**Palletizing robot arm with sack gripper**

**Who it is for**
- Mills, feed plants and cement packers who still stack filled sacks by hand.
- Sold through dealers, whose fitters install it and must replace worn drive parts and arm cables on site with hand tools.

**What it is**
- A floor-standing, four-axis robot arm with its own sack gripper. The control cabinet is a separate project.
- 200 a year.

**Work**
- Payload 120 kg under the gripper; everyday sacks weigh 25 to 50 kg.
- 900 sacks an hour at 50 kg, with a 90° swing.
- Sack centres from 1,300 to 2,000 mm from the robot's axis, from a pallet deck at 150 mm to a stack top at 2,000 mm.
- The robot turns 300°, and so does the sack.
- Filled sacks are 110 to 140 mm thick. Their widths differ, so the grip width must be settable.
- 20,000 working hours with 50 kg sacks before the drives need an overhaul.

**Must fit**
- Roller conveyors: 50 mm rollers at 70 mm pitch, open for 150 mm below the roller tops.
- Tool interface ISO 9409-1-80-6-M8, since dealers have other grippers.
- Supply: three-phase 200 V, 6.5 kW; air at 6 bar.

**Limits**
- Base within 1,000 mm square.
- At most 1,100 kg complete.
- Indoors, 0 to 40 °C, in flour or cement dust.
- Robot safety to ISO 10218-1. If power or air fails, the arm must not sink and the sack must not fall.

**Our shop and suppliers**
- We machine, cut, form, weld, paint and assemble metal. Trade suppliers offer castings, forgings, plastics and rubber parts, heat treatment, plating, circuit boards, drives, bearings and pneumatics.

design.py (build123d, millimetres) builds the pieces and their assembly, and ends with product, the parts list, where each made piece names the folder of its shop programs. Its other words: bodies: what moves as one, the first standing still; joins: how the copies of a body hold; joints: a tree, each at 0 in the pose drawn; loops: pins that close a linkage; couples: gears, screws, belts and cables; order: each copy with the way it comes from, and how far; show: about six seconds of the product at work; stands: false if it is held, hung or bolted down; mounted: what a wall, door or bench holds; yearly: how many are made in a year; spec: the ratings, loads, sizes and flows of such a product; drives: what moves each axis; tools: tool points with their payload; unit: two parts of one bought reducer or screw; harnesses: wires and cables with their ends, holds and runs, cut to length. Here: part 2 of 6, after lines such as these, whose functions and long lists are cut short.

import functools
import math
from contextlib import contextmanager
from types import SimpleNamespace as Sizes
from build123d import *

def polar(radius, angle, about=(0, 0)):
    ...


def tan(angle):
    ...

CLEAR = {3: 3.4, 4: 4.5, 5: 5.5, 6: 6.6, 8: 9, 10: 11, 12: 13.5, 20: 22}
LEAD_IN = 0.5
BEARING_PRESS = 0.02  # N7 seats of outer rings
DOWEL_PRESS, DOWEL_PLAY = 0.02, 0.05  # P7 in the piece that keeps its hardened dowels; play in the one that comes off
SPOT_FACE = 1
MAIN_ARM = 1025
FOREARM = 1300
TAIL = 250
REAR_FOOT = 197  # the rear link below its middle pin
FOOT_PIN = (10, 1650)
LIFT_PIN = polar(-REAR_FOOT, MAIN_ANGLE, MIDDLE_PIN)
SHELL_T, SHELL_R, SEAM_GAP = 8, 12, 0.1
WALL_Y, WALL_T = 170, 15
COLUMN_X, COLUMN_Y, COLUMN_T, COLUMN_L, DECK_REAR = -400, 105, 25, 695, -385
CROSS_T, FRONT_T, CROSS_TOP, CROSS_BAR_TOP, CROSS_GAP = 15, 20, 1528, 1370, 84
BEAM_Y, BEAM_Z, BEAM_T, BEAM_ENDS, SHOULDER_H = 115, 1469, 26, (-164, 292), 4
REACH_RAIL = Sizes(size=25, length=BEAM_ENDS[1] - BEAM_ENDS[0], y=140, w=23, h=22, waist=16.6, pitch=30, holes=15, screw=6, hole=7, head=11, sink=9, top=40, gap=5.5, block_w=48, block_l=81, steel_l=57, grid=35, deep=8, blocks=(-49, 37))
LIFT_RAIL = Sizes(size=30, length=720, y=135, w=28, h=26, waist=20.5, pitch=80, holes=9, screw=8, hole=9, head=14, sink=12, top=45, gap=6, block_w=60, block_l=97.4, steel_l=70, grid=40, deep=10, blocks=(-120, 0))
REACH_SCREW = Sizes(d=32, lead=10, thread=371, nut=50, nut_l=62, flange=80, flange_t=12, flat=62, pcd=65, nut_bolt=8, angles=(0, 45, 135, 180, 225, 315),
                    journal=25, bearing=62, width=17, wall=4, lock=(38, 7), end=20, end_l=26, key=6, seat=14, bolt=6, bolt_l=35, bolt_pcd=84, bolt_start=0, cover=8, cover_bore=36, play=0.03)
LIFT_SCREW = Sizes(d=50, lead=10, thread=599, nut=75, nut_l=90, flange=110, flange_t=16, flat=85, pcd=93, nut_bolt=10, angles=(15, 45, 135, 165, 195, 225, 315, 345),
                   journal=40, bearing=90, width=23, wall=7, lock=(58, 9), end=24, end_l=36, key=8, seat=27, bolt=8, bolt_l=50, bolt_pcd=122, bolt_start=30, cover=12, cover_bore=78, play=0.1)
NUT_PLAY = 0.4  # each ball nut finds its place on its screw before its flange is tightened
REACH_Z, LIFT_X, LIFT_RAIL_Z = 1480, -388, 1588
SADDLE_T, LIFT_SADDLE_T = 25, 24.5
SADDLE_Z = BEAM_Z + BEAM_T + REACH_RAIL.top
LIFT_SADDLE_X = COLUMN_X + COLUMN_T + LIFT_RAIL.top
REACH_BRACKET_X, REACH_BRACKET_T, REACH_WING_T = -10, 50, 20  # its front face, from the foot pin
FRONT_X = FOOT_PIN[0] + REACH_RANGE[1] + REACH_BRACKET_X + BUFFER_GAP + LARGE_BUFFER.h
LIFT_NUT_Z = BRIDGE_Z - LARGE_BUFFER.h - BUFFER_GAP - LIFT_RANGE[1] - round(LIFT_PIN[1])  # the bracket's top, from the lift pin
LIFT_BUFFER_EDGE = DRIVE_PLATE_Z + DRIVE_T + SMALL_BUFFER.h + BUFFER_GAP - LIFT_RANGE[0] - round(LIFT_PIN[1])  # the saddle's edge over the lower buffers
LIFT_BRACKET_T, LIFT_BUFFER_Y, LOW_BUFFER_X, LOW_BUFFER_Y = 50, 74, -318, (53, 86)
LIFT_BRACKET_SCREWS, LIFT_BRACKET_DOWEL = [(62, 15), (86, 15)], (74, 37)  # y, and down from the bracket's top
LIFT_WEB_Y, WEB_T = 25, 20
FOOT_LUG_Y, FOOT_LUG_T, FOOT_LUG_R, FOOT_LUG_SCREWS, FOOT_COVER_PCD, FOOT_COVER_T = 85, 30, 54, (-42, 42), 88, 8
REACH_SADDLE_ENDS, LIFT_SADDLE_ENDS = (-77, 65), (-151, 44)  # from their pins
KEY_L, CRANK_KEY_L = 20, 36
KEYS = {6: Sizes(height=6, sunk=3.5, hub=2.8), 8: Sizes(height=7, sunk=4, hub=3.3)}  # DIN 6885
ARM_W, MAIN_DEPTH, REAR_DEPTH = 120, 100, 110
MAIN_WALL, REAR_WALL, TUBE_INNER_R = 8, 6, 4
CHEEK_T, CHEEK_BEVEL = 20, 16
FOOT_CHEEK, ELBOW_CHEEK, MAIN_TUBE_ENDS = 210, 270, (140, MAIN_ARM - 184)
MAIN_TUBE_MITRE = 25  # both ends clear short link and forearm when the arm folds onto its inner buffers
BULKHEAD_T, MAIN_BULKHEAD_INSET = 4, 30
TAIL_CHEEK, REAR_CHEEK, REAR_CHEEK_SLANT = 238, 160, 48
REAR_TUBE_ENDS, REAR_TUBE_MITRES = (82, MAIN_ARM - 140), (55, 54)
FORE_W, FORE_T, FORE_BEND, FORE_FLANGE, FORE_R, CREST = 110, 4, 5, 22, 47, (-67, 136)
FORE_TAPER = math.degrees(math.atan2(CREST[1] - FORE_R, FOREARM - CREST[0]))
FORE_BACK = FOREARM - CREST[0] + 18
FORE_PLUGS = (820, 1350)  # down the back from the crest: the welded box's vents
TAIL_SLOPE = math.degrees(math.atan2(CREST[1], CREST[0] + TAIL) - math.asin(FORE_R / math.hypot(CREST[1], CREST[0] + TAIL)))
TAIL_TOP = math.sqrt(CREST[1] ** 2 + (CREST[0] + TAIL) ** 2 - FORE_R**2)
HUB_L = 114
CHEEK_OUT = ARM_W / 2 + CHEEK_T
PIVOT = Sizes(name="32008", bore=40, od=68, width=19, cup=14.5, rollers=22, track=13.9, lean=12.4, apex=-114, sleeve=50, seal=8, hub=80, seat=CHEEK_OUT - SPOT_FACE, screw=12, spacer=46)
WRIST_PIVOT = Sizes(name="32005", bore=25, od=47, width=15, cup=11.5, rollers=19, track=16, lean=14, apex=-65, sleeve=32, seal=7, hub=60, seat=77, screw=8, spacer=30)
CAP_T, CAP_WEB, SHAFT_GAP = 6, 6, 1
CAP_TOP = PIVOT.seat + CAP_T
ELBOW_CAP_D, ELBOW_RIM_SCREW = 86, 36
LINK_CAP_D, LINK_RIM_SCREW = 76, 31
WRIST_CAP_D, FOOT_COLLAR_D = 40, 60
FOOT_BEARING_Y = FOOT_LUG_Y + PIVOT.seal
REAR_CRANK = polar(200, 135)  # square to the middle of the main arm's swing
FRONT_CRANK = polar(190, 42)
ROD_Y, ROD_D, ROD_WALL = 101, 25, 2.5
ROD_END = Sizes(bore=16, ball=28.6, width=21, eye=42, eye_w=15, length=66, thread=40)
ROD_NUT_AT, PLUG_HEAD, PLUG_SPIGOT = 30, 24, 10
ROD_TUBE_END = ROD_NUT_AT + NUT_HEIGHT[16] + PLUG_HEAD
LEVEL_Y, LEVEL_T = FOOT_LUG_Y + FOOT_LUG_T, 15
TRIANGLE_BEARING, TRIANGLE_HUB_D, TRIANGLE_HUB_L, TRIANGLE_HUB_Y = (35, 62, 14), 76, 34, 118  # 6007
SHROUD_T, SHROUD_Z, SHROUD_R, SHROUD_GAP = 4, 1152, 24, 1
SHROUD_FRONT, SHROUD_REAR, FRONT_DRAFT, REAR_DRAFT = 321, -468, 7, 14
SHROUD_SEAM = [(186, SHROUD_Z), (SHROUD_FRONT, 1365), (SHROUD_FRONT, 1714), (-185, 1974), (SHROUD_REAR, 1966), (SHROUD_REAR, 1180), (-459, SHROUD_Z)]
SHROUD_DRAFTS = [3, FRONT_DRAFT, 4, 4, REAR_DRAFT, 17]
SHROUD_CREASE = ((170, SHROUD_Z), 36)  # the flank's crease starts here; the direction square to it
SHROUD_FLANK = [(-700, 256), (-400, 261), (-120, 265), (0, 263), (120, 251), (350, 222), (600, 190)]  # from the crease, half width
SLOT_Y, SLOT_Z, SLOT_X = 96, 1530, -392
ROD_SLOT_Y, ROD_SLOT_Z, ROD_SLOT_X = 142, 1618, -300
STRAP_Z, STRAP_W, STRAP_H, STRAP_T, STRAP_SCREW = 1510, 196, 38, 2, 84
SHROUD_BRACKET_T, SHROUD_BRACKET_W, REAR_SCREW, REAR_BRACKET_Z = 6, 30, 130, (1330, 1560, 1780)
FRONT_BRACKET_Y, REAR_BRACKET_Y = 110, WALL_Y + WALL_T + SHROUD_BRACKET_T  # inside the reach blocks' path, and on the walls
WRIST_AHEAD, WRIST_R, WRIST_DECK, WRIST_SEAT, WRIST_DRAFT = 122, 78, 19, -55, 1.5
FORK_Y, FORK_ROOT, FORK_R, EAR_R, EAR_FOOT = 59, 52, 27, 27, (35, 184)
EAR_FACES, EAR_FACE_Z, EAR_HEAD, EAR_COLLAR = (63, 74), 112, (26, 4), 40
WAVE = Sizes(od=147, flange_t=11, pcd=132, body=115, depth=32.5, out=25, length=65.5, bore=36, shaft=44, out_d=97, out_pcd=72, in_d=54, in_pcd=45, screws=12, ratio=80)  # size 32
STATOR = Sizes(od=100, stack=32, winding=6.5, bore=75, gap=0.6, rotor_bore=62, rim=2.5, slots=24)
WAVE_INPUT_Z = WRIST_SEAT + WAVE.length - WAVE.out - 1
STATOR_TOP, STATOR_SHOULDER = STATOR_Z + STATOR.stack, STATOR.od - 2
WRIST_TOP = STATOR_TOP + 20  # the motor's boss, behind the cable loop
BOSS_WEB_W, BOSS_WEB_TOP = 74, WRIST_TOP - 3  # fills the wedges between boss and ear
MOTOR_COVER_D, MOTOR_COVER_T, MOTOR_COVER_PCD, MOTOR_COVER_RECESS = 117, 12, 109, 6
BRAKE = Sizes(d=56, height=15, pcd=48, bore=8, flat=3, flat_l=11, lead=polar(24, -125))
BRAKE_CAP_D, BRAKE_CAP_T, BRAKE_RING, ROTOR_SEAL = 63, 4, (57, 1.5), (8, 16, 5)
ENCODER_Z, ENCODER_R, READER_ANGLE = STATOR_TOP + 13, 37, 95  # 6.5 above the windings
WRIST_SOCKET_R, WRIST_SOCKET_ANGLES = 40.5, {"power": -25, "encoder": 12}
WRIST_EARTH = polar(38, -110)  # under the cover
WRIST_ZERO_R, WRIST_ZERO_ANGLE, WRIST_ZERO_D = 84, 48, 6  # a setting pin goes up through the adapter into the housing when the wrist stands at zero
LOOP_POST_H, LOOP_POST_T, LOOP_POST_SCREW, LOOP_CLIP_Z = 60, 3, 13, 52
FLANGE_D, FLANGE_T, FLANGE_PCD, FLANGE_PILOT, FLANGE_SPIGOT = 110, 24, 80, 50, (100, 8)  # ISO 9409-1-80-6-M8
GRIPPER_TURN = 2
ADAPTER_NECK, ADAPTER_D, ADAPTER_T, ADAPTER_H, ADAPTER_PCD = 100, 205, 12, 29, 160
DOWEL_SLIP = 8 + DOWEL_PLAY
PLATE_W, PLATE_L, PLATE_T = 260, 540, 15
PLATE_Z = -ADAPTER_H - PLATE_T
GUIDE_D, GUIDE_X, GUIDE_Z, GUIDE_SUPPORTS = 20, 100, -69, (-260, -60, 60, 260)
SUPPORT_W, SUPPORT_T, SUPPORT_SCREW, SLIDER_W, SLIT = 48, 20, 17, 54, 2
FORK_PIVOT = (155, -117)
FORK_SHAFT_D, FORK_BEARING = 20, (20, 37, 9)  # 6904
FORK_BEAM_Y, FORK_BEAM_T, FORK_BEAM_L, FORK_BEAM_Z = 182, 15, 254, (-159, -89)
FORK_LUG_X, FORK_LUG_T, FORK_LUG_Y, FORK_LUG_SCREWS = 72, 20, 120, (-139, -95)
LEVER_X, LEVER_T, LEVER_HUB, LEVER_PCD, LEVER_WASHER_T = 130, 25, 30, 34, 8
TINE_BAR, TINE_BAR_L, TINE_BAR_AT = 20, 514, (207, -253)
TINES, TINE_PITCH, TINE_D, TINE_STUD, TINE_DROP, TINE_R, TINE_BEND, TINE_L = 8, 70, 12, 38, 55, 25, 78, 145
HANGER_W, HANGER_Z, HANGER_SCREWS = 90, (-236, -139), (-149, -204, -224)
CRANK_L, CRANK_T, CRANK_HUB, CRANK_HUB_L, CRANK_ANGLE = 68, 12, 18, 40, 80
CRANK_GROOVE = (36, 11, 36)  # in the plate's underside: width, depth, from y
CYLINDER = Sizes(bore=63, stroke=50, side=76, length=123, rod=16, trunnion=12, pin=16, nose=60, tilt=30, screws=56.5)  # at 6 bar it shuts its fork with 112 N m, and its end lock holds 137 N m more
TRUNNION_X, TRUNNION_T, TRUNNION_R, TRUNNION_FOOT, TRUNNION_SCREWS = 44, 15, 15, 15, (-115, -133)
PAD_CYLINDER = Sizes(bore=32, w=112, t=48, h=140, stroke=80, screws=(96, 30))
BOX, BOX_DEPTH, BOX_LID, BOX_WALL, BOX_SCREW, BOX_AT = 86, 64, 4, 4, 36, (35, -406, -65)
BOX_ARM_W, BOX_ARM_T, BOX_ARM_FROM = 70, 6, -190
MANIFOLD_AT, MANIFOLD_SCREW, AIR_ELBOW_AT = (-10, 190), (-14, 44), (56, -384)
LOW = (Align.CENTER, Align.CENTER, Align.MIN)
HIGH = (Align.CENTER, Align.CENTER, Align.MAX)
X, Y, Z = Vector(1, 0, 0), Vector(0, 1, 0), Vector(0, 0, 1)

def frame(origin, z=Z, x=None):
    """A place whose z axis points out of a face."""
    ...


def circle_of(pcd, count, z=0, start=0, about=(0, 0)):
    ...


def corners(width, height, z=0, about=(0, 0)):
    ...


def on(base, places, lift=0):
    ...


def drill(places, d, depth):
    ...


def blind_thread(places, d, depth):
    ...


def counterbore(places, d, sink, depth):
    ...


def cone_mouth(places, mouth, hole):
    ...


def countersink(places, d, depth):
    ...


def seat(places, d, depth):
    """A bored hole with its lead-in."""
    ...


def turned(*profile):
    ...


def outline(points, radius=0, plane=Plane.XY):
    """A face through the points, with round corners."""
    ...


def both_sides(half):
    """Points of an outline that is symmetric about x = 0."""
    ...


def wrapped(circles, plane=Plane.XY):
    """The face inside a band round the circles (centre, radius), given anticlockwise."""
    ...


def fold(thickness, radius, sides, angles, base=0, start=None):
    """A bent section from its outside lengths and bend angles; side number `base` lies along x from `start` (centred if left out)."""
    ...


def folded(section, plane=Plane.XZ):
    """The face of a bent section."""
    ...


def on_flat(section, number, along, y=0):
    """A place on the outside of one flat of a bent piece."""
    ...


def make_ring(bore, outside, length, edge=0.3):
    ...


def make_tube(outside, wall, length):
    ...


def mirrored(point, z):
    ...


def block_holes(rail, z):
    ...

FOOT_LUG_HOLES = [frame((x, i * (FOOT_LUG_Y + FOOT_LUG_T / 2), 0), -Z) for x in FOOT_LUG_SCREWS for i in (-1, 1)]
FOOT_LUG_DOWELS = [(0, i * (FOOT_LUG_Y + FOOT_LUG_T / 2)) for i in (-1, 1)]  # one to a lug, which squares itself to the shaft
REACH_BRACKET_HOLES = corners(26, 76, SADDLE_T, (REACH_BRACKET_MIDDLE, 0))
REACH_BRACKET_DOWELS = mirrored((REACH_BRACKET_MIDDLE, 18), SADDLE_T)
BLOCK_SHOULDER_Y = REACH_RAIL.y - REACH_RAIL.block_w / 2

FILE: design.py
def make_reach_saddle():
    """The guide blocks lie on z = 0, against shoulders that take the waist's torque."""
    length = REACH_SADDLE_ENDS[1] - REACH_SADDLE_ENDS[0]
    with BuildPart() as saddle:
        with Locations((sum(REACH_SADDLE_ENDS) / 2, 0)):
            Box(length, 2 * WALL_Y - 6, SADDLE_T, align=LOW)
            Box(length, 2 * BLOCK_SHOULDER_Y, SHOULDER_H, align=HIGH)
        counterbore(block_holes(REACH_RAIL, SADDLE_T), 6, 6.5, SADDLE_T)
        counterbore(REACH_BRACKET_HOLES, 10, 11, SADDLE_T + SHOULDER_H)
        counterbore(on(Pos(), FOOT_LUG_HOLES, SHOULDER_H), 12, 13 + SHOULDER_H, SADDLE_T + SHOULDER_H)
        drill([Pos(*at, SADDLE_T) for at in FOOT_LUG_DOWELS], 8, SADDLE_T + SHOULDER_H)
        drill(REACH_BRACKET_DOWELS, 10 - DOWEL_PRESS, SADDLE_T + SHOULDER_H)
    return saddle.part


FOOT_LUG_H = FOOT_PIN[1] - SADDLE_Z - SADDLE_T


def make_foot_lug():
    with BuildPart() as lug:
        extrude(wrapped([((0, 0), FOOT_LUG_R), ((-58, -FOOT_LUG_H), 0), ((58, -FOOT_LUG_H), 0)]), FOOT_LUG_T)
        seat([Pos(0, 0, FOOT_LUG_T)], PIVOT.od - BEARING_PRESS, FOOT_LUG_T)
        blind_thread(circle_of(FOOT_COVER_PCD, 6, FOOT_LUG_T), 8, 18)
        blind_thread([frame((x, -FOOT_LUG_H, FOOT_LUG_T / 2), -Y) for x in FOOT_LUG_SCREWS], 12, 22)
        drill([frame((0, -FOOT_LUG_H, FOOT_LUG_T / 2), -Y)], DOWEL_SLIP, 12)
    return lug.part


def nut_holes(screw, z):
    return [Pos(*polar(screw.pcd / 2, angle), z) for angle in screw.angles]


def make_reach_nut_bracket():
    """Its front face lies on z = 0; its wings meet the buffers."""
    top, body, wing = SADDLE_Z - SHOULDER_H - REACH_Z, 50, BEAM_Y - 3

    def under(places):
        return [frame((at.position.Y, top, REACH_BRACKET_X - at.position.X), Y) for at in places]

    with BuildPart() as bracket:
        with BuildSketch() as section:
            add(outline(both_sides([(32, -35), (body, -17), (wing, -17), (wing, top)])))
            fillet([v for v in section.vertices() if abs(v.X) == body], 11)
        extrude(amount=REACH_WING_T)
        extrude(outline(both_sides([(32, -35), (body, -17), (body, top)])), REACH_BRACKET_T)
        seat([Pos(0, 0, REACH_BRACKET_T)], REACH_SCREW.nut + NUT_PLAY, REACH_BRACKET_T)
        blind_thread(nut_holes(REACH_SCREW, REACH_BRACKET_T), REACH_SCREW.nut_bolt, 16)
        blind_thread(under(REACH_BRACKET_HOLES), 10, 20)
        drill(under(REACH_BRACKET_DOWELS), 10 + DOWEL_PLAY, 15)
    return bracket.part


LIFT_SADDLE_TOOLING = corners(135, 170, LIFT_SADDLE_T, (-53, 0))
LIFT_BRACKET_HOLES = [at for y, down in LIFT_BRACKET_SCREWS for at in mirrored((LIFT_NUT_Z - down, y), LIFT_SADDLE_T)]
LIFT_BRACKET_DOWELS = mirrored((LIFT_NUT_Z - LIFT_BRACKET_DOWEL[1], LIFT_BRACKET_DOWEL[0]), LIFT_SADDLE_T)


def make_lift_saddle():
    """Its lower edge is cut back for the buffers, and further for the screw's housing."""
    low, high = LIFT_SADDLE_ENDS
    half = [(high - 12, 85), (high, 97), (high, WALL_Y - 4), (low, WALL_Y - 4), (low, COLUMN_Y - 1), (LIFT_BUFFER_EDGE, COLUMN_Y - 1), (LIFT_BUFFER_EDGE, 42), (low + 45, 42)]
    with BuildPart() as saddle:
        extrude(outline(half + [(x, -y) for x, y in reversed(half)], 1), LIFT_SADDLE_T)
        counterbore(block_holes(LIFT_RAIL, LIFT_SADDLE_T), 8, 8.5, LIFT_SADDLE_T)
        counterbore(LIFT_BRACKET_HOLES, 12, 12.5, LIFT_SADDLE_T)
        drill(LIFT_BRACKET_DOWELS, 10 - DOWEL_PRESS, LIFT_SADDLE_T)
        drill(LIFT_SADDLE_TOOLING, CLEAR[6], LIFT_SADDLE_T)
    return saddle.part


LIFT_WEB_L = LIFT_PIN[0] - LIFT_SADDLE_X - LIFT_SADDLE_T


def make_lift_web():
    with BuildPart() as web:
        extrude(wrapped([((0, 0), 52), ((-LIFT_WEB_L, 24), 0), ((-LIFT_WEB_L, -100), 0)]), WEB_T)
        drill([Pos(0, 0, WEB_T)], PIVOT.hub + 0.3, WEB_T)
    return web.part


def make_lift_nut_bracket():
    """Screwed and dowelled to the saddle's ground back."""
    face = LIFT_SADDLE_X - LIFT_X
    half = [(face, COLUMN_Y - 4), (-26, COLUMN_Y - 4), (-57, 30)]

    def in_face(y, down):
        return [frame((face, i * y, LIFT_BRACKET_T - down), X) for i in (-1, 1)]

    with BuildPart() as bracket:
        extrude(outline(half + [(x, -y) for x, y in reversed(half)]), LIFT_BRACKET_T)
        seat([Pos(0, 0, LIFT_BRACKET_T)], LIFT_SCREW.nut + NUT_PLAY, LIFT_BRACKET_T)
        blind_thread(nut_holes(LIFT_SCREW, LIFT_BRACKET_T), LIFT_SCREW.nut_bolt, 22)
        blind_thread([at for screw in LIFT_BRACKET_SCREWS for at in in_face(*screw)], 12, 26)
        drill(in_face(*LIFT_BRACKET_DOWEL), 10 + DOWEL_PLAY, 15)
    return bracket.part


# ---------------------------------------------------------------- links
def box_section(depth, wall):
    with BuildSketch(Plane.YZ) as section:
        RectangleRounded(depth, ARM_W, TUBE_INNER_R + wall)
        RectangleRounded(depth - 2 * wall, ARM_W - 2 * wall, TUBE_INNER_R, mode=Mode.SUBTRACT)
    return section.sketch


def make_main_arm_tube():
    start, end = MAIN_TUBE_ENDS
    with BuildPart() as tube:
        extrude(box_section(MAIN_DEPTH, MAIN_WALL), MAIN_ARM)
        split(bisect_by=Plane((start, 0, 0), z_dir=(*polar(1, -MAIN_TUBE_MITRE), 0)))
        split(bisect_by=Plane((end, 0, 0), z_dir=(*polar(1, 180 - MAIN_TUBE_MITRE), 0)))
    return tube.part


def make_rear_link_tube():
    (start, end), (lower, upper) = REAR_TUBE_ENDS, REAR_TUBE_MITRES
    with BuildPart() as tube:
        extrude(Pos(-50, 0, 0) * box_section(REAR_DEPTH, REAR_WALL), MAIN_ARM + 100)
        split(bisect_by=Plane((start, 0, 0), z_dir=(*polar(1, lower), 0)))
        split(bisect_by=Plane((end, 0, 0), z_dir=(*polar(1, 180 - upper), 0)))
    return tube.part


def make_bulkhead(depth, wall):
    with BuildPart() as plate:
        with BuildSketch():
            RectangleRounded(depth - 2 * (wall + SEAM_GAP), ARM_W - 2 * (wall + SEAM_GAP), TUBE_INNER_R)
            Circle(3.5, mode=Mode.SUBTRACT)  # vent
        extrude(amount=BULKHEAD_T)
    return plate.part


def make_main_arm_bulkhead():
    return make_bulkhead(MAIN_DEPTH, MAIN_WALL)


def make_rear_link_bulkhead():
    return make_bulkhead(REAR_DEPTH, REAR_WALL)


def bevel_plane(length, slant=0):
    """The 45 degree face at a cheek's root."""
    return Plane((length, 0, CHEEK_T - CHEEK_BEVEL), z_dir=(*polar(1, slant), 1))


def make_cheek(depth, length, pins, cap, rim_screw=0, rim_at=0, slant=0):
    """A fork plate: round about its first pin, bevelled where it is welded to the tube, and spot faced for its caps to the fork's true width."""
    lean = tan(slant) * depth / 2
    with BuildPart() as cheek:
        extrude(wrapped([((pins[0], 0), depth / 2), ((length + lean, -depth / 2), 0), ((length - lean, depth / 2), 0)]), CHEEK_T)
        split(bisect_by=bevel_plane(length, slant), keep=Keep.BOTTOM)
        drill([Pos(x, 0, CHEEK_T) for x in pins], cap + 2, SPOT_FACE)
        seat([Pos(x, 0, CHEEK_T - SPOT_FACE) for x in pins], PIVOT.sleeve, CHEEK_T)
        if rim_screw:
            drill([Pos(x + rim_at, 0, CHEEK_T) for x in pins], rim_screw, CHEEK_T)
    return cheek.part


def make_foot_cheek():
    return make_cheek(MAIN_DEPTH, FOOT_CHEEK, [0], FOOT_COLLAR_D)


def make_elbow_cheek():
    return make_cheek(MAIN_DEPTH, ELBOW_CHEEK, [0], ELBOW_CAP_D, 6, ELBOW_RIM_SCREW)


def make_tail_cheek():
    return make_cheek(REAR_DEPTH, TAIL_CHEEK, [0], LINK_CAP_D, 5, LINK_RIM_SCREW)


def make_right_rear_cheek():
    return make_cheek(REAR_DEPTH, REAR_CHEEK, [-REAR_FOOT, 0], LINK_CAP_D, 5, LINK_RIM_SCREW, REAR_CHEEK_SLANT)


def make_left_rear_cheek():
    return make_cheek(REAR_DEPTH, REAR_CHEEK, [-REAR_FOOT, 0], LINK_CAP_D, 5, LINK_RIM_SCREW, -REAR_CHEEK_SLANT)


def make_short_link_web():
    with BuildPart() as web:
        with BuildSketch() as section:
            with Locations((0, 0), (TAIL, 0)):
                Circle(PIVOT.hub / 2 + 5)
            with Locations((TAIL / 2, 0)):
                Rectangle(TAIL, 54)
                Rectangle(TAIL - 6, 2 * PIVOT.hub, mode=Mode.INTERSECT)
            fillet([v for v in section.vertices() if abs(v.Y) < 30], 40)
            with Locations((0, 0), (TAIL, 0)):
                Circle(PIVOT.hub / 2 + 0.05, mode=Mode.SUBTRACT)
        extrude(amount=WEB_T)
    return web.part


BACK_PLANE = Plane((*CREST, 0), x_dir=-Z, z_dir=(*polar(1, -90 - FORE_TAPER), 0))  # y runs down the forearm's back
FORE_FOLD = fold(FORE_T, FORE_BEND, [220, FORE_W, FORE_FLANGE], [90, 90], base=1)
BELLY_PLANE = Plane((0, -FORE_R, 0), x_dir=X, z_dir=Y)
BELLY_FOLD = Sizes(t=FORE_T, r=FORE_R - FORE_T, flats=[TAIL_TOP - 2.2, TAIL + FOREARM, 12], angles=[180 - TAIL_SLOPE, 143], base=1, start=-TAIL)


def trim_forearm():
    """Cuts the forearm's sides to their outline, with the holes for the hubs."""
    extrude(wrapped([((-TAIL, 0), FORE_R), ((FOREARM, 0), FORE_R), (polar(2 * FOREARM / 3, TAIL_SLOPE, CREST), 0)]), FORE_W, both=True, mode=Mode.INTERSECT)
    drill([Pos(x, 0, FORE_W / 2) for x in (-TAIL, 0)], PIVOT.hub + 0.3, FORE_W)
    drill([Pos(FOREARM, 0, FORE_W / 2)], WRIST_PIVOT.hub + 0.3, FORE_W)


FORE_PLUG_PLACES = [BACK_PLANE.location * frame((0, along, 0), -Z) for along in FORE_PLUGS]


def make_forearm_shell():
    """The right side and the back."""
    with BuildPart() as shell:
        extrude(BACK_PLANE.location * folded(FORE_FOLD), 2 * FOREARM, both=True)
        trim_forearm()
        with Locations(BACK_PLANE.location * Pos(0, -150, 0), BACK_PLANE.location * Pos(0, FORE_BACK + 150, 0)):  # back and flange end square
            Box(2 * FORE_W, 300, 2 * (FORE_T + FORE_BEND + 1), mode=Mode.SUBTRACT)
            Box(FORE_W, 300, 2 * FORE_FLANGE, align=(Align.MIN, Align.CENTER, Align.CENTER), mode=Mode.SUBTRACT)
        drill(FORE_PLUG_PLACES, 6, FORE_T)
    return shell.part


def make_forearm_side():
    with BuildPart() as side:
        with Locations(BACK_PLANE.location * Pos((FORE_W - FORE_T) / 2, 0, FORE_FLANGE)):
            Box(FORE_T, 4 * FOREARM, 220, align=LOW)
        trim_forearm()
    return side.part


def make_forearm_belly():
    with BuildPart() as belly:
        extrude(BELLY_PLANE.location * folded(BELLY_FOLD), FORE_W / 2 - FORE_T - 0.1, both=True)
    return belly.part


# ---------------------------------------------------------------- pivots
def make_hub(outside, length, bearing, depth):
    end, bore = length / 2, bearing - BEARING_PRESS
    with BuildPart() as hub:
        turned((bore / 2, -end, LEAD_IN), (outside / 2, -end, 0.5), (outside / 2, end, 0.5), (bore / 2, end, LEAD_IN),
               (bore / 2, end - depth), (bearing / 2 - 3, end - depth), (bearing / 2 - 3, depth - end), (bore / 2, depth - end))
    return hub.part


def make_pivot_hub():
    return make_hub(PIVOT.hub, HUB_L, PIVOT.od, PIVOT.seal + PIVOT.width)


def make_wrist_hub():
    return make_hub(WRIST_PIVOT.hub, HUB_L, WRIST_PIVOT.od, WRIST_PIVOT.seal + WRIST_PIVOT.width)


def make_triangle_hub():
    return make_hub(TRIANGLE_HUB_D, TRIANGLE_HUB_L, *TRIANGLE_BEARING[1:])


def make_shaft(d, length, thread, seats=0):
    """To k6 over the length of its bearing `seats`, to g6 elsewhere."""
    half = [(d / 2 + 0.007, seats / 2), (d / 2 - 0.008, seats / 2 + 1)] * bool(seats) + [(d / 2 - 0.008, length / 2, 1), (0, length / 2)]
    with BuildPart() as shaft:
        turned(*[(r, -z, *edge) for r, z, *edge in reversed(half)], *half)
        blind_thread([frame(Z * i * length / 2, Z * i) for i in (-1, 1)], thread, 2 * thread + 2)
    return shaft.part


def make_pivot_shaft():
    return make_shaft(PIVOT.bore, 2 * (PIVOT.seat - CAP_WEB) - SHAFT_GAP, PIVOT.screw, HUB_L - 2 * PIVOT.seal - 2)


def make_wrist_shaft():
    return make_shaft(WRIST_PIVOT.bore, 2 * (WRIST_PIVOT.seat - CAP_WEB) - SHAFT_GAP, WRIST_PIVOT.screw, HUB_L - 2 * WRIST_PIVOT.seal - 2)


def make_foot_shaft():  # its threads take a puller
    length = 2 * (FOOT_BEARING_Y + PIVOT.width)
    return make_shaft(PIVOT.bore, length, PIVOT.screw, length - 6)


def make_cone_spacer(pivot):
    """Stands between a hub's two cones, and is faced to suit them for 0.03 of preload; its collar keeps it in line for the shaft."""
    end, bore, outer, collar = HUB_L / 2 - pivot.seal - pivot.width, pivot.bore / 2 + 0.25, pivot.spacer / 2, pivot.od / 2 - 3.5
    with BuildPart() as spacer:
        turned((bore, -end, LEAD_IN), (outer, -end), (outer, -3), (collar, -3, 0.5), (collar, 3, 0.5), (outer, 3), (outer, end), (bore, end, LEAD_IN))
    return spacer.part


def make_pivot_spacer():
    return make_cone_spacer(PIVOT)


def make_wrist_spacer():
    return make_cone_spacer(WRIST_PIVOT)


def cap_sleeve(pivot):
    """The sleeve that passes through the cheek and the seal, and clamps the cone against the spacer."""
    tip, floor, outer = HUB_L / 2 - pivot.seal, pivot.seat - CAP_WEB, pivot.sleeve / 2 - 0.01
    return [(CLEAR[pivot.screw] / 2, floor), (pivot.bore / 2, floor), (pivot.bore / 2, tip, LEAD_IN), (outer, tip, 1), (outer, pivot.seat)]


def make_cap(pivot, d):
    top, hole, mouth = pivot.seat + CAP_T, CLEAR[pivot.screw] / 2, 1.12 * pivot.screw
    with BuildPart() as cap:
        turned(*cap_sleeve(pivot), (d / 2, pivot.seat), (d / 2, top, 0.5), (hole, top, mouth - hole))
    return cap.part


def make_link_cap():
    with BuildPart() as cap:
        add(make_cap(PIVOT, LINK_CAP_D))
        countersink([Pos(LINK_RIM_SCREW, 0, CAP_TOP)], 5, CAP_T)
    return cap.part


def make_wrist_cap():
    return make_cap(WRIST_PIVOT, WRIST_CAP_D)


def make_elbow_cap():
    top = CAP_TOP
    with BuildPart() as cap:
        turned(*cap_sleeve(PIVOT), (ELBOW_CAP_D / 2, PIVOT.seat), (ELBOW_CAP_D / 2, top, 1), (CLEAR[12] / 2, top))
        drill([Pos(ELBOW_RIM_SCREW, 0, top)], CLEAR[6], CAP_T)
    return cap.part


JOURNAL_END = TRIANGLE_HUB_Y + TRIANGLE_HUB_L / 2


def make_triangle_journal():  # the far elbow cap
    top, shoulder, journal = CAP_TOP, JOURNAL_END - TRIANGLE_HUB_L, TRIANGLE_BEARING[0] / 2 - 0.005
    with BuildPart() as cap:
        turned(*cap_sleeve(PIVOT), (ELBOW_CAP_D / 2, PIVOT.seat), (ELBOW_CAP_D / 2, top, 1), (21, top), (21, shoulder), (journal, shoulder),
               (journal, JOURNAL_END - 0.5, 1), (CLEAR[12] / 2, JOURNAL_END - 0.5))
        drill([Pos(ELBOW_RIM_SCREW, 0, top)], CLEAR[6], CAP_T)
    return cap.part


def make_journal_spacer():
    return make_ring(TRIANGLE_BEARING[0] + 0.2, 42, TRIANGLE_HUB_L - 2 * TRIANGLE_BEARING[2])


def make_journal_washer():
    return make_ring(CLEAR[12], 42, 6)


def make_foot_sleeve():
    tip, bore, outer = HUB_L / 2 - PIVOT.seal, PIVOT.bore / 2, PIVOT.sleeve / 2
    with BuildPart() as sleeve:
        turned((bore, tip, LEAD_IN), (outer + 0.02, tip, 1), (outer + 0.02, PIVOT.seat), (FOOT_COLLAR_D / 2, PIVOT.seat), (FOOT_COLLAR_D / 2, CHEEK_OUT + 3), (outer, CHEEK_OUT + 3),
               (outer, FOOT_BEARING_Y, 1), (bore, FOOT_BEARING_Y, LEAD_IN))
    return sleeve.part


def make_preload_ring():
    return make_ring(PIVOT.od - 8, PIVOT.od - 0.2, LEVEL_Y - FOOT_BEARING_Y - PIVOT.width)


def make_foot_cover():
    with BuildPart() as cover:
        Cylinder(FOOT_LUG_R, FOOT_COVER_T, align=LOW)
        drill(circle_of(FOOT_COVER_PCD, 6, FOOT_COVER_T), CLEAR[8], FOOT_COVER_T)
    return cover.part


# ---------------------------------------------------------------- levelling linkage
def make_level_post():  # also closes the far foot bearing
    with BuildPart() as post:
        extrude(wrapped([((0, 0), FOOT_LUG_R), (REAR_CRANK, 22)]), LEVEL_T)
        drill(circle_of(FOOT_COVER_PCD, 6, LEVEL_T), CLEAR[8], LEVEL_T)
        seat([Pos(*REAR_CRANK, LEVEL_T)], ROD_END.bore, LEVEL_T)
    return post.part


def make_level_triangle():
    with BuildPart() as triangle:
        with BuildSketch() as section:
            add(wrapped([((0, 0), 22), (FRONT_CRANK, 26), (REAR_CRANK, 22)]))
            Circle(TRIANGLE_HUB_D / 2 + 14)
            fillet([v for v in section.vertices() if 50 < math.hypot(v.X, v.Y) < 54], 20)
            add(outline([(-112, 128), (-46, 52), (0, 56), (48, 50), (116, 117)], 9), mode=Mode.SUBTRACT)
        extrude(amount=LEVEL_T)
        drill([Pos(0, 0, LEVEL_T)], TRIANGLE_HUB_D + 0.3, LEVEL_T)
        seat([Pos(*at, LEVEL_T) for at in (FRONT_CRANK, REAR_CRANK)], ROD_END.bore, LEVEL_T)
    return triangle.part


def make_rear_rod():
    return make_tube(ROD_D, ROD_WALL, MAIN_ARM - 2 * ROD_TUBE_END)


def make_front_rod():
    return make_tube(ROD_D, ROD_WALL, FOREARM - 2 * ROD_TUBE_END)


def make_rod_plug():
    spigot = ROD_D / 2 - ROD_WALL - 0.1
    with BuildPart() as plug:
        turned((8, 0), (ROD_D / 2, 0, 0.5), (ROD_D / 2, PLUG_HEAD), (spigot, PLUG_HEAD), (spigot, PLUG_HEAD + PLUG_SPIGOT, 0.5), (8, PLUG_HEAD + PLUG_SPIGOT))
    return plug.part


ROD_GAP = LEVEL_Y - ROD_Y - ROD_END.width / 2
EAR_GAP = ROD_Y - ROD_END.width / 2 - EAR_FACES[1]
ROD_PIN_GRIP = ROD_END.width + ROD_GAP + LEVEL_T
EAR_PIN_GRIP = ROD_Y + ROD_END.width / 2 - EAR_FACES[0]
PIN_THREAD, PIN_RELIEF = 10.5, (9.4, 3.5)


def make_threaded_pin(grip, head, height):
    shank, start, (neck, relief) = ROD_END.bore / 2 - 0.01, grip - 0.5, PIN_RELIEF
    with BuildPart() as pin:
        turned((0, -height), (head / 2, -height, 0.5), (head / 2, 0), (shank, 0), (shank, start - relief, 0.5), (neck / 2, start - relief), (neck / 2, start),
               (6, start), (6, start + PIN_THREAD, 1.2), (0, start + PIN_THREAD))
    return pin.part


def make_rod_pin():
    return make_threaded_pin(ROD_PIN_GRIP, 20, 3)


def make_ear_pin():
    with BuildPart() as pin:
        add(make_threaded_pin(EAR_PIN_GRIP, *EAR_HEAD))
        blind_thread([frame(Z * -EAR_HEAD[1], -Z)], 6, 10)  # for a cable clip
    return pin.part


def make_rod_spacer():
    return make_ring(ROD_END.bore + 0.2, 21, ROD_GAP)


def make_ear_spacer():
    """Its wide foot takes the overhung rod's moment into the ear."""
    bore = ROD_END.bore / 2 + 0.1
    with BuildPart() as spacer:
        turned((bore, 0), (EAR_COLLAR / 2, 0, 0.5), (EAR_COLLAR / 2, 7), (10.5, EAR_GAP), (bore, EAR_GAP))
    return spacer.part


# ---------------------------------------------------------------- shroud
@functools.cache
def shroud_form(inset, skirt=0):
    """The right half of the shroud as a solid, `inset` under its skin; it runs on below the hem, and `skirt` past the seam."""
    (x0, z0), across = SHROUD_CREASE
    with BuildPart() as form:
        with Locations((0, skirt, SHROUD_Z - 45)):
            Box(1400, 320, 1100, align=(Align.CENTER, Align.MAX, Align.MIN))
        split(bisect_by=Plane((0, 0, SHROUD_Z - 43), z_dir=(0, tan(3), 1)))
        for a, b, draft in zip(SHROUD_SEAM, SHROUD_SEAM[1:], SHROUD_DRAFTS):
            out = (Vector(b[1] - a[1], 0, a[0] - b[0]).normalized() - Y * tan(draft)).normalized()
            split(bisect_by=Plane(Vector(a[0], 0, a[1]) - out * inset, z_dir=-out))
        dx, dz = polar(1, across)
        with BuildSketch(Plane((x0, 0, z0), x_dir=(dx, 0, dz), z_dir=(-dz, 0, dx))):
            with BuildLine():
                flank = Spline(*[(along, inset - half) for along, half in SHROUD_FLANK])
                Polyline(flank @ 1, (SHROUD_FLANK[-1][0], 100), (SHROUD_FLANK[0][0], 100), flank @ 0)
            make_face()
        extrude(amount=1500, both=True, mode=Mode.INTERSECT)
        fillet([e for e in form.edges() if e.bounding_box().size.Y > 150], 1.5 * SHROUD_R - inset)
        fillet(form.faces().sort_by(Axis.Y)[0].edges(), SHROUD_R - inset)
    return form.part


def shroud_screw(x, draft, side, along, z):
    """A place on the shroud's front (x > 0) or rear skin, `along` from the seam."""
    way, (c, s) = math.copysign(1, x), polar(1, draft)
    return frame((x - way * along * s, side * along * c, z), (way * c, side * s, 0), Z)


def shroud_screws(side):
    return [shroud_screw(SHROUD_FRONT, FRONT_DRAFT, side, STRAP_SCREW, STRAP_Z)] + [shroud_screw(SHROUD_REAR, REAR_DRAFT, side, REAR_SCREW, z) for z in REAR_BRACKET_Z]


def make_right_shroud():
    with BuildPart() as shroud:
        add(shroud_form(0))
        add(shroud_form(SHROUD_T, 2), mode=Mode.SUBTRACT)
        split(bisect_by=Plane.XY.offset(SHROUD_Z))
        split(bisect_by=Plane.XZ.offset(SHROUD_GAP / 2))
        with Locations((SLOT_X, 0, SLOT_Z)):
            Box(1000, 2 * SLOT_Y, 600, align=(Align.MIN, Align.CENTER, Align.MIN), mode=Mode.SUBTRACT)
        drill(shroud_screws(-1), 7.5, SHROUD_T + 1)
    return shroud.part


def make_left_shroud():
    with BuildPart() as shroud:
        add(make_right_shroud().mirror(Plane.XZ))
        with Locations((ROD_SLOT_X, 0, ROD_SLOT_Z)):  # wider for the levelling rod
            Box(1000, 2 * ROD_SLOT_Y, 600, align=(Align.MIN, Align.CENTER, Align.MIN), mode=Mode.SUBTRACT)
    return shroud.part


STRAP_FOLD = fold(STRAP_T, 3, [STRAP_W / 2] * 2, [2 * FRONT_DRAFT], start=-STRAP_W / 2)

def make_shroud_strap():
    end = STRAP_W / 2 - STRAP_SCREW
    with BuildPart() as strap:
        extrude(folded(STRAP_FOLD), STRAP_H / 2, both=True)
        fillet([e for e in strap.edges() if abs(e.length - STRAP_T) < 0.01 and abs(e.center().X) > STRAP_SCREW], 8)
        drill([on_flat(STRAP_FOLD, 0, end), on_flat(STRAP_FOLD, 1, STRAP_FOLD.flats[1] - end)], 7, STRAP_T)
    return strap.part


def bracket_corner(x, draft, y):
    """Where the shroud's inside crosses the plane of a bracket's outer face."""
    return x - math.copysign(y * tan(draft) + SHROUD_T / polar(1, draft)[0], x)


def bracket_fold(leg, draft, y, along):
    """From that corner the bracket runs on to 12 past the shroud's screw."""
    return fold(SHROUD_BRACKET_T, SHROUD_BRACKET_T, [leg, y / polar(1, draft)[0] + SHROUD_T * tan(draft) - along + 12], [90 - draft], start=-leg)


FRONT_CORNER, REAR_CORNER = bracket_corner(SHROUD_FRONT, FRONT_DRAFT, FRONT_BRACKET_Y), bracket_corner(SHROUD_REAR, REAR_DRAFT, REAR_BRACKET_Y)
FRONT_BRACKET_FOLD = bracket_fold(FRONT_CORNER - FRONT_X - FRONT_T, FRONT_DRAFT, FRONT_BRACKET_Y, STRAP_SCREW)
REAR_BRACKET_FOLD = bracket_fold(50, REAR_DRAFT, REAR_BRACKET_Y, REAR_SCREW)


def make_shroud_bracket(section, width):
    with BuildPart() as bracket:
        extrude(folded(section), width / 2, both=True)
        drill([on_flat(section, 1, section.flats[1] - 12)], 6, section.t)
    return bracket.part


def make_front_bracket():
    return make_shroud_bracket(FRONT_BRACKET_FOLD, SHROUD_BRACKET_W - 4)


def make_rear_bracket():
    return make_shroud_bracket(REAR_BRACKET_FOLD, SHROUD_BRACKET_W)


# ---------------------------------------------------------------- wrist
def wrist_casting(stock=0):
    """The housing as cast, parted at the pin's height, with `stock` on the two faces that are milled."""
    bottom, top = WRIST_SEAT - stock, WRIST_TOP + stock
    with BuildPart() as casting:
        with BuildSketch() as plan:
            with Locations((WRIST_AHEAD, 0)):
                Circle(WRIST_R)
            add(outline([(-40, -WRIST_R), (WRIST_AHEAD, -WRIST_R), (WRIST_AHEAD, 0), (EAR_FOOT[1] + 4, 0), (EAR_FOOT[1] + 4, WRIST_R), (-40, WRIST_R)]))
            fillet([v for v in plan.vertices() if v.X > WRIST_AHEAD + 10 and v.Y > 10], 7)
            add(outline([(-80, -FORK_Y), (FORK_ROOT, -FORK_Y), (FORK_ROOT, FORK_Y), (-80, FORK_Y)], 5), mode=Mode.SUBTRACT)
        extrude(plan.sketch, FRONT_CRANK[1] + EAR_R + 5, taper=WRIST_DRAFT)
        extrude(plan.sketch, -bottom, dir=-Z, taper=WRIST_DRAFT)
        with BuildPart(mode=Mode.INTERSECT):
            extrude(wrapped([((0, 0), FORK_R), ((FORK_ROOT - 4 + 2.4 * stock, bottom), 0), ((300, bottom), 0), ((300, WRIST_DECK), 0), ((FORK_R, WRIST_DECK), 0)], Plane.XZ), 100, both=True)
            with Locations((WRIST_AHEAD, 0, 0)):
                Cone(MOTOR_COVER_D / 2 + 3, MOTOR_COVER_D / 2 + 3 - top * tan(WRIST_DRAFT), top, align=LOW)
            with BuildSketch() as web, Locations((WRIST_AHEAD, WRIST_R / 2)):
                Rectangle(BOSS_WEB_W, WRIST_R)
            extrude(web.sketch, BOSS_WEB_TOP, taper=WRIST_DRAFT)
            with BuildPart():
                extrude(wrapped([((EAR_FOOT[0] - 20, 0), 0), ((EAR_FOOT[1] + 2, 0), 0), (FRONT_CRANK, EAR_R), ((62, 88), 0)], Plane.XZ.offset(-FORK_Y + 5)), -30)
                split(bisect_by=Plane((0, FORK_Y, 0), z_dir=(0, 1, -tan(WRIST_DRAFT))))
    return casting.part


EAR_SLOT = ((106, 78), 36, 14, -64)  # centre, length, width, direction


def motor_cover_holes(z, about=(0, 0)):
    return circle_of(MOTOR_COVER_PCD, 3, z, 60, about)


def make_wrist_housing():
    axis = (WRIST_AHEAD, 0)
    with BuildPart() as housing:
        add(wrist_casting())
        seat([frame((*axis, WRIST_SEAT), -Z)], WAVE.body, WAVE.depth + 1)
        drill([frame((*axis, WRIST_SEAT), -Z)], STATOR.od, STATOR_TOP - WRIST_SEAT)
        drill([Pos(*axis, WRIST_TOP)], STATOR_SHOULDER, WRIST_TOP - WRIST_SEAT)
        drill([frame((*polar(WRIST_ZERO_R, WRIST_ZERO_ANGLE, axis), WRIST_SEAT), -Z)], WRIST_ZERO_D, 12)
        blind_thread([at * Rot(180, 0, 0) for at in circle_of(WAVE.pcd, WAVE.screws, WRIST_SEAT, 15, axis)], 5, 11)
        blind_thread(motor_cover_holes(WRIST_TOP, axis), 4, 14.5)
        for i in (-1, 1):
            split(bisect_by=Plane((0, i * WRIST_PIVOT.seat, 0), z_dir=Y * -i))
            seat([frame((0, i * WRIST_PIVOT.seat, 0), Y * i)], WRIST_PIVOT.sleeve, 30)
        drill([frame((FRONT_CRANK[0], EAR_FACES[1] + 4, FRONT_CRANK[1]), Y)], EAR_COLLAR + 2, 4)
        with Locations((FRONT_CRANK[0], EAR_FACES[0], EAR_FACE_Z)):  # milled under the pin's head
            Box(2 * WRIST_R, 4, 2 * EAR_R, align=(Align.CENTER, Align.MAX, Align.MIN), mode=Mode.SUBTRACT)
        drill([frame((FRONT_CRANK[0], WRIST_R, FRONT_CRANK[1]), Y)], ROD_END.bore, 30)
        with BuildSketch(Plane.XZ.offset(-WRIST_R)), Locations(EAR_SLOT[0]):
            SlotCenterToCenter(*EAR_SLOT[1:3], rotation=EAR_SLOT[3])
        extrude(amount=25, mode=Mode.SUBTRACT)
    return housing.part


ROTOR_HUB_TOP, ROTOR_HUB_SINK = STATOR_TOP + 2 - WAVE_INPUT_Z, 6.5
ROTOR_HUB_END = WRIST_TOP + MOTOR_COVER_T + BRAKE.height - 1 - WAVE_INPUT_Z


def make_rotor_hub():  # carries rotor, encoder ring and brake hub
    rotor, step, end = STATOR.rotor_bore / 2 - 0.02, ENCODER_Z - WAVE_INPUT_Z, ROTOR_HUB_END
    with BuildPart() as hub:
        turned((0, 0), (WAVE.in_d / 2 + 0.01, 0), (WAVE.in_d / 2 + 0.01, -4, LEAD_IN), (rotor + 2, -4), (rotor + 2, 0.5), (rotor, 0.5), (rotor, ROTOR_HUB_TOP, 0.5),
               (10, ROTOR_HUB_TOP), (10, step), (7.48, step), (7.48, step + 10, 0.5), (BRAKE.bore / 2 - 0.03, step + 10), (BRAKE.bore / 2 - 0.03, end, 0.5), (0, end))
        counterbore(circle_of(WAVE.in_pcd, 6, ROTOR_HUB_TOP), 4, ROTOR_HUB_SINK, ROTOR_HUB_TOP)
        with Locations((BRAKE.flat, 0, end)):  # the flat drives the brake's disc, which floats on it
            Box(BRAKE.bore, BRAKE.bore, BRAKE.flat_l, align=(Align.MIN, Align.CENTER, Align.MAX), mode=Mode.SUBTRACT)
    return hub.part


READER_SCREWS = [Rot(0, 0, READER_ANGLE) * Pos(33, y, MOTOR_COVER_T) for y in (-13, 13)]
WRIST_SOCKETS = {name: Rot(0, 0, angle) * Pos(WRIST_SOCKET_R, 0, MOTOR_COVER_T) * Rot(0, 0, 90) for name, angle in WRIST_SOCKET_ANGLES.items()}


def brake_holes(z):
    return circle_of(BRAKE.pcd, 3, z, READER_ANGLE + 60)


def make_wrist_motor_cover():
    spigot, bore = STATOR_SHOULDER / 2 - 0.03, ROTOR_SEAL[1] / 2
    with BuildPart() as cover:
        turned((bore, MOTOR_COVER_RECESS), (spigot - 2, MOTOR_COVER_RECESS), (spigot - 2, -3), (spigot, -3, 0.5), (spigot, 0), (MOTOR_COVER_D / 2, 0), (MOTOR_COVER_D / 2, MOTOR_COVER_T, 0.5),
               (bore, MOTOR_COVER_T, LEAD_IN))
        drill(motor_cover_holes(MOTOR_COVER_T), CLEAR[4], MOTOR_COVER_T)
        drill(brake_holes(MOTOR_COVER_T), 3, MOTOR_COVER_T)
        drill([Pos(*BRAKE.lead, MOTOR_COVER_T)], CLEAR[5], MOTOR_COVER_T)
        drill([Pos(*WRIST_EARTH, MOTOR_COVER_T)], 4, MOTOR_COVER_T)
        drill(READER_SCREWS, CLEAR[3], MOTOR_COVER_T)
        drill(WRIST_SOCKETS.values(), 12, MOTOR_COVER_T)  # M12 x 1
    return cover.part


BRAKE_RING_ROOM = 0.8 * BRAKE_RING[1]


def make_brake_cap():
    """Lies on the brake, under the brake's own screws, and seals on the cover with an O-ring."""
    bore, groove, rim, top = BRAKE.d / 2 + 0.2, BRAKE_RING[0] / 2 + BRAKE_RING[1], BRAKE_CAP_D / 2, BRAKE.height + BRAKE_CAP_T
    with BuildPart() as cap:
        turned((0, BRAKE.height), (bore, BRAKE.height), (bore, BRAKE_RING_ROOM), (groove, BRAKE_RING_ROOM), (groove, 0.2), (rim, 0.2), (rim, top, 2), (0, top))
        drill(brake_holes(top), CLEAR[3], BRAKE_CAP_T)
    return cap.part


LOOP_POST_FOLD = fold(LOOP_POST_T, 3, [LOOP_POST_H, LOOP_POST_SCREW + 7], [90], base=1, start=-LOOP_POST_SCREW)
LOOP_CLIP = frame((LOOP_POST_T - LOOP_POST_SCREW, 0, LOOP_CLIP_Z), X)


def make_loop_post():  # holds the gripper's cable loop upright
    with BuildPart() as post:
        extrude(folded(LOOP_POST_FOLD), 7, both=True)
        drill([Pos(0, 0, LOOP_POST_T)], CLEAR[4], LOOP_POST_T)
        drill([LOOP_CLIP], CLEAR[4], LOOP_POST_T)
    return post.part


FLANGE_DOWEL = polar(FLANGE_PCD / 2, 30)


def make_tool_flange():  # ISO 9409-1-80-6-M8 on z = 0
    spigot, step = FLANGE_SPIGOT[0] / 2 - 0.01, FLANGE_SPIGOT[1]  # h8
    with BuildPart() as flange:
        turned((FLANGE_PILOT / 2, 0, LEAD_IN), (spigot, 0, 1), (spigot, step), (FLANGE_D / 2, step, 1), (FLANGE_D / 2, FLANGE_T + 0.7),
               (WAVE.out_d / 2 + 0.02, FLANGE_T + 0.7), (WAVE.out_d / 2 + 0.02, FLANGE_T), (FLANGE_PILOT / 2, FLANGE_T))
        under = Rot(180, 0, 0)
        counterbore([at * under for at in circle_of(WAVE.out_pcd, WAVE.screws, start=15)], 5, 5.5, FLANGE_T)
        blind_thread([at * under for at in circle_of(FLANGE_PCD, 6)], 8, 16)
        drill([Pos(*FLANGE_DOWEL, 0) * under], 8, 11)
    return flange.part


# ---------------------------------------------------------------- gripper
GRIPPER_ZERO = polar(WRIST_ZERO_R, WRIST_ZERO_ANGLE - GRIPPER_TURN)


def make_gripper_adapter():
    pilot, step = FLANGE_PILOT / 2 - 0.02, ADAPTER_T - ADAPTER_H
    with BuildPart() as adapter:
        turned((17, -ADAPTER_H - 5), (pilot, -ADAPTER_H - 5, 1), (pilot, -ADAPTER_H), (ADAPTER_D / 2, -ADAPTER_H), (ADAPTER_D / 2, step, 1.5), (ADAPTER_NECK / 2, step, 3),
               (ADAPTER_NECK / 2, 0, 1), (pilot, 0), (pilot, 5, 1), (17, 5))
        counterbore([at * Rot(180, 0, 0) for at in circle_of(FLANGE_PCD, 6, -ADAPTER_H)], 8, 12, ADAPTER_H)
        drill(circle_of(ADAPTER_PCD, 6, step), 10, ADAPTER_T)
        drill([Pos(*FLANGE_DOWEL, 0)], DOWEL_SLIP, ADAPTER_H)
        drill([Pos(*GRIPPER_ZERO, step)], WRIST_ZERO_D, ADAPTER_T)
    return adapter.part


CRANK_PIN = polar(CRANK_L, CRANK_ANGLE, FORK_PIVOT)
CLEVIS_REACH = CYLINDER.nose + CYLINDER.trunnion
TRUNNION = polar(CLEVIS_REACH, -CYLINDER.tilt, CRANK_PIN)
SUPPORT_HOLES = [(i * GUIDE_X + j * SUPPORT_SCREW, y) for i in (-1, 1) for j in (-1, 1) for y in GUIDE_SUPPORTS]
BOX_ARM_HOLES = [(BOX_AT[0] + x, BOX_ARM_FROM - y) for x in (-9, 22) for y in (12, 38)]
MANIFOLD_HOLES = [(MANIFOLD_AT[0] + MANIFOLD_SCREW[0], MANIFOLD_AT[1] + i * MANIFOLD_SCREW[1]) for i in (-1, 1)]
PLATE_CLIPS = {"hoses 1": (-98, 90), "hoses 2": (-98, -130), "leads 1": (98, -130), "leads 2": (98, 90)}


def make_gripper_plate():
    def top(points):
        return [Pos(*at, PLATE_T) for at in points]

    with BuildPart() as plate:
        with BuildSketch():
            RectangleRounded(PLATE_W, PLATE_L + 4, 6)
        extrude(amount=PLATE_T)
        width, depth, start = CRANK_GROOVE
        with BuildSketch(), Locations((0, -PLATE_L / 2), (0, PLATE_L / 2)):
            SlotOverall(PLATE_L - 2 * start, width, rotation=90)
        extrude(amount=depth, mode=Mode.SUBTRACT)
        seat(top([(0, 0)]), FLANGE_PILOT, PLATE_T)
        drill(circle_of(ADAPTER_PCD, 6, PLATE_T), CLEAR[10], PLATE_T)
        counterbore(top(SUPPORT_HOLES), 6, 6.5, PLATE_T)
        counterbore(corners(*PAD_CYLINDER.screws, PLATE_T), 6, 6.5, PLATE_T)
        drill(top([GRIPPER_ZERO]), CLEAR[8], PLATE_T)
        drill(top(BOX_ARM_HOLES + MANIFOLD_HOLES), 6, PLATE_T)
        drill(top(PLATE_CLIPS.values()), 4, PLATE_T)
    return plate.part


def make_guide_bar():
    with BuildPart() as bar:
        Cylinder(GUIDE_D / 2, PLATE_L)
        chamfer(bar.edges().filter_by(GeomType.CIRCLE), 1)
    return bar.part


def make_guide_support():
    top = PLATE_Z - GUIDE_Z
    with BuildPart() as support:
        extrude(outline(both_sides([(14, -19), (SUPPORT_W / 2, -9), (SUPPORT_W / 2, top)])), SUPPORT_T)
        seat([Pos(0, 0, SUPPORT_T)], GUIDE_D + 0.05, SUPPORT_T)
        blind_thread([frame((i * SUPPORT_SCREW, top, SUPPORT_T / 2), Y) for i in (-1, 1)], 6, 14)
        drill([frame((0, -19, SUPPORT_T / 2), -Y)], 6, 12)
    return support.part


SLIDER_L = FORK_BEAM_Y + FORK_BEAM_T - FORK_LUG_Y
SLIDER_HALF = GUIDE_Z - FORK_BEAM_Z[1]
SLIDER_HOLES = [frame((FORK_LUG_X + FORK_LUG_T / 2 - GUIDE_X, SLIDER_HALF, i * (SLIDER_L - FORK_BEAM_T) / 2), Y) for i in (-1, 1)]
PINCH_HOLES = [frame((SLIDER_W / 2, SLIDER_HALF - 5, i * 15), X) for i in (-1, 1)]


def make_guide_slider():
    """A slit clamp that sets the fork's width on the guide bar."""
    with BuildPart() as slider:
        Box(SLIDER_W, 2 * SLIDER_HALF, SLIDER_L)
        seat([Pos(0, 0, SLIDER_L / 2)], GUIDE_D + 0.05, SLIDER_L)
        with Locations((0, SLIDER_HALF / 2, 0)):
            Box(SLIT, SLIDER_HALF, SLIDER_L, mode=Mode.SUBTRACT)
        counterbore(SLIDER_HOLES, 6, 10, 2 * SLIDER_HALF)
        drill(PINCH_HOLES, 4.2, SLIDER_W)
        drill(PINCH_HOLES, 5, 43)
        drill(PINCH_HOLES, CLEAR[5], SLIDER_W / 2)
    return slider.part


FORK_BEAM_HOLES = [(i * (FORK_LUG_X + FORK_LUG_T / 2), FORK_LUG_SCREWS[0]) for i in (-1, 1)] + [(i * 30, HANGER_SCREWS[0]) for i in (-1, 1)]


def make_fork_beam():
    low, high = FORK_BEAM_Z
    with BuildPart() as beam:
        extrude(outline(both_sides([(FORK_BEAM_L / 2, low), (FORK_BEAM_L / 2, high), (TRUNNION_X, high), (28, high - 18)]), 5), FORK_BEAM_T)
        drill([Pos(*at, FORK_BEAM_T) for at in FORK_BEAM_HOLES], CLEAR[6], FORK_BEAM_T)
        drill([Pos(i * (TRUNNION_X + TRUNNION_T / 2), z, FORK_BEAM_T) for i in (-1, 1) for z in TRUNNION_SCREWS], 6, FORK_BEAM_T)
        blind_thread([frame((i * (FORK_LUG_X + FORK_LUG_T / 2), high, FORK_BEAM_T / 2), Y) for i in (-1, 1)], 6, 12)
    return beam.part


def make_fork_lug():
    """Symmetric about the shaft's height, so that one piece serves both ends."""
    back, front, half = FORK_LUG_Y - FORK_PIVOT[0], FORK_BEAM_Y - FORK_PIVOT[0], FORK_BEAM_Z[1] - FORK_PIVOT[1]
    with BuildPart() as lug:
        extrude(outline([(back, -half), (front, -half), (front, half), (back, half)]), FORK_LUG_T)
        seat([Pos(0, 0, FORK_LUG_T)], FORK_BEARING[1] - BEARING_PRESS, FORK_BEARING[2])
        drill([Pos(0, 0, FORK_LUG_T)], FORK_BEARING[1] - 5, FORK_LUG_T)
        blind_thread([frame((front, z - FORK_PIVOT[1], FORK_LUG_T / 2), X) for z in FORK_LUG_SCREWS], 6, 12)
        blind_thread([frame((back + FORK_BEAM_T / 2, i * half, FORK_LUG_T / 2), Y * i) for i in (-1, 1)], 6, 12)
    return lug.part


FORK_SHAFT_L = 2 * (LEVER_X + LEVER_T) - 1
FORK_KEYS, CRANK_KEY = (-LEVER_X - 11, LEVER_X + 11), (CRANK_HUB_L - CRANK_T) / 2


def key_seat(d, width, z, length=KEY_L):
    """A DIN 6885 keyway on the +x side of a shaft."""
    with BuildSketch(Plane((d / 2, 0, z), x_dir=Z, z_dir=X)) as slot:
        SlotOverall(length, width)
    extrude(slot.sketch, -KEYS[width].sunk, mode=Mode.SUBTRACT)


def keyed_bore(d, width, length):
    """A bore from z = 0 with its keyway on the +x side."""
    drill([Pos(0, 0, length)], d, length)
    Box(d / 2 + KEYS[width].hub, width, length, align=(Align.MIN, Align.CENTER, Align.MIN), mode=Mode.SUBTRACT)


def make_fork_shaft():
    with BuildPart() as shaft:
        add(make_shaft(FORK_SHAFT_D, FORK_SHAFT_L, 6, 2 * (FORK_LUG_X + FORK_LUG_T)))
        for z in FORK_KEYS:
            key_seat(FORK_SHAFT_D, 6, z)
        key_seat(FORK_SHAFT_D, 6, CRANK_KEY, CRANK_KEY_L)
    return shaft.part


def make_fork_spacer():
    return make_ring(FORK_SHAFT_D + 0.2, 25, LEVER_X - FORK_LUG_X - FORK_LUG_T)


def make_lever_washer():
    with BuildPart() as washer:
        add(make_ring(CLEAR[6], 46, LEVER_WASHER_T, 1))
        drill(circle_of(LEVER_PCD, 4, LEVER_WASHER_T, 45), CLEAR[5], LEVER_WASHER_T)
    return washer.part


BAR_FROM_PIVOT = (TINE_BAR_AT[0] - FORK_PIVOT[0], TINE_BAR_AT[1] - FORK_PIVOT[1])
LEVER_TOE = 12


def make_fork_lever():
    (y, z), half = BAR_FROM_PIVOT, TINE_BAR / 2
    with BuildPart() as lever:
        with BuildSketch() as section:
            Circle(LEVER_HUB)
            add(wrapped([((0, 0), 18), ((y - 4, z + 45), 15)]))
            fillet([v for v in section.vertices() if -LEVER_HUB < v.Y < -1], 25)
            add(outline([(y - 18, z + 42), (y - half, z + half), (y + half, z + half), (y + half, z - half), (y + half + LEVER_TOE, z - half), (y + half + LEVER_TOE, z + 28), (y + 8, z + 53)]))
        extrude(amount=LEVER_T)
        keyed_bore(FORK_SHAFT_D, 6, LEVER_T)
        drill(circle_of(LEVER_PCD, 4, LEVER_T, 45), 5, LEVER_T)
        drill([frame((y + half + LEVER_TOE, z, LEVER_T / 2), X)], CLEAR[8], LEVER_TOE)
    return lever.part


def make_fork_crank():
    tip = polar(CRANK_L, CRANK_ANGLE)
    with BuildPart() as crank:
        extrude(wrapped([((0, 0), CRANK_HUB), (tip, 12)]), CRANK_T)
        Cylinder(CRANK_HUB, CRANK_HUB_L, align=LOW)
        keyed_bore(FORK_SHAFT_D, 6, CRANK_HUB_L)
        cone_mouth([Pos(0, 0, CRANK_HUB_L)], FORK_SHAFT_D + 2 * LEAD_IN, FORK_SHAFT_D)
        seat([Pos(*tip, CRANK_T)], 14, CRANK_T)
        drill([frame((-CRANK_HUB, 0, CRANK_T / 2), -X)], 6, 12)
    return crank.part


TINE_X = [(k - (TINES - 1) / 2) * TINE_PITCH for k in range(TINES)]


def make_tine_bar():
    with BuildPart() as bar:
        Box(TINE_BAR_L, TINE_BAR, TINE_BAR)
        drill([Pos(x, 0, TINE_BAR / 2) for x in TINE_X], TINE_D + 0.5, TINE_BAR)
        drill([frame((i * (LEVER_X + LEVER_T / 2), TINE_BAR / 2, 0), Y) for i in (-1, 1)], 8, TINE_BAR)
    return bar.part


def make_tine():
    with BuildPart() as tine:
        with BuildLine(Plane.YZ):
            stud = Line((0, TINE_STUD), (0, -TINE_DROP))
            knee = JernArc(stud @ 1, stud % 1, TINE_R, -TINE_BEND)
            Line(knee @ 1, knee @ 1 + (knee % 1) * TINE_L)
        with BuildSketch(Plane.XY.offset(TINE_STUD)):
            Circle(TINE_D / 2)
        sweep()
        ends = tine.faces().filter_by(GeomType.PLANE)
        chamfer(ends.edges(), 1)
    return tine.part


SIDE_PLATE_HOLES = [(i * 30, z) for i in (-1, 1) for z in HANGER_SCREWS[1:]]
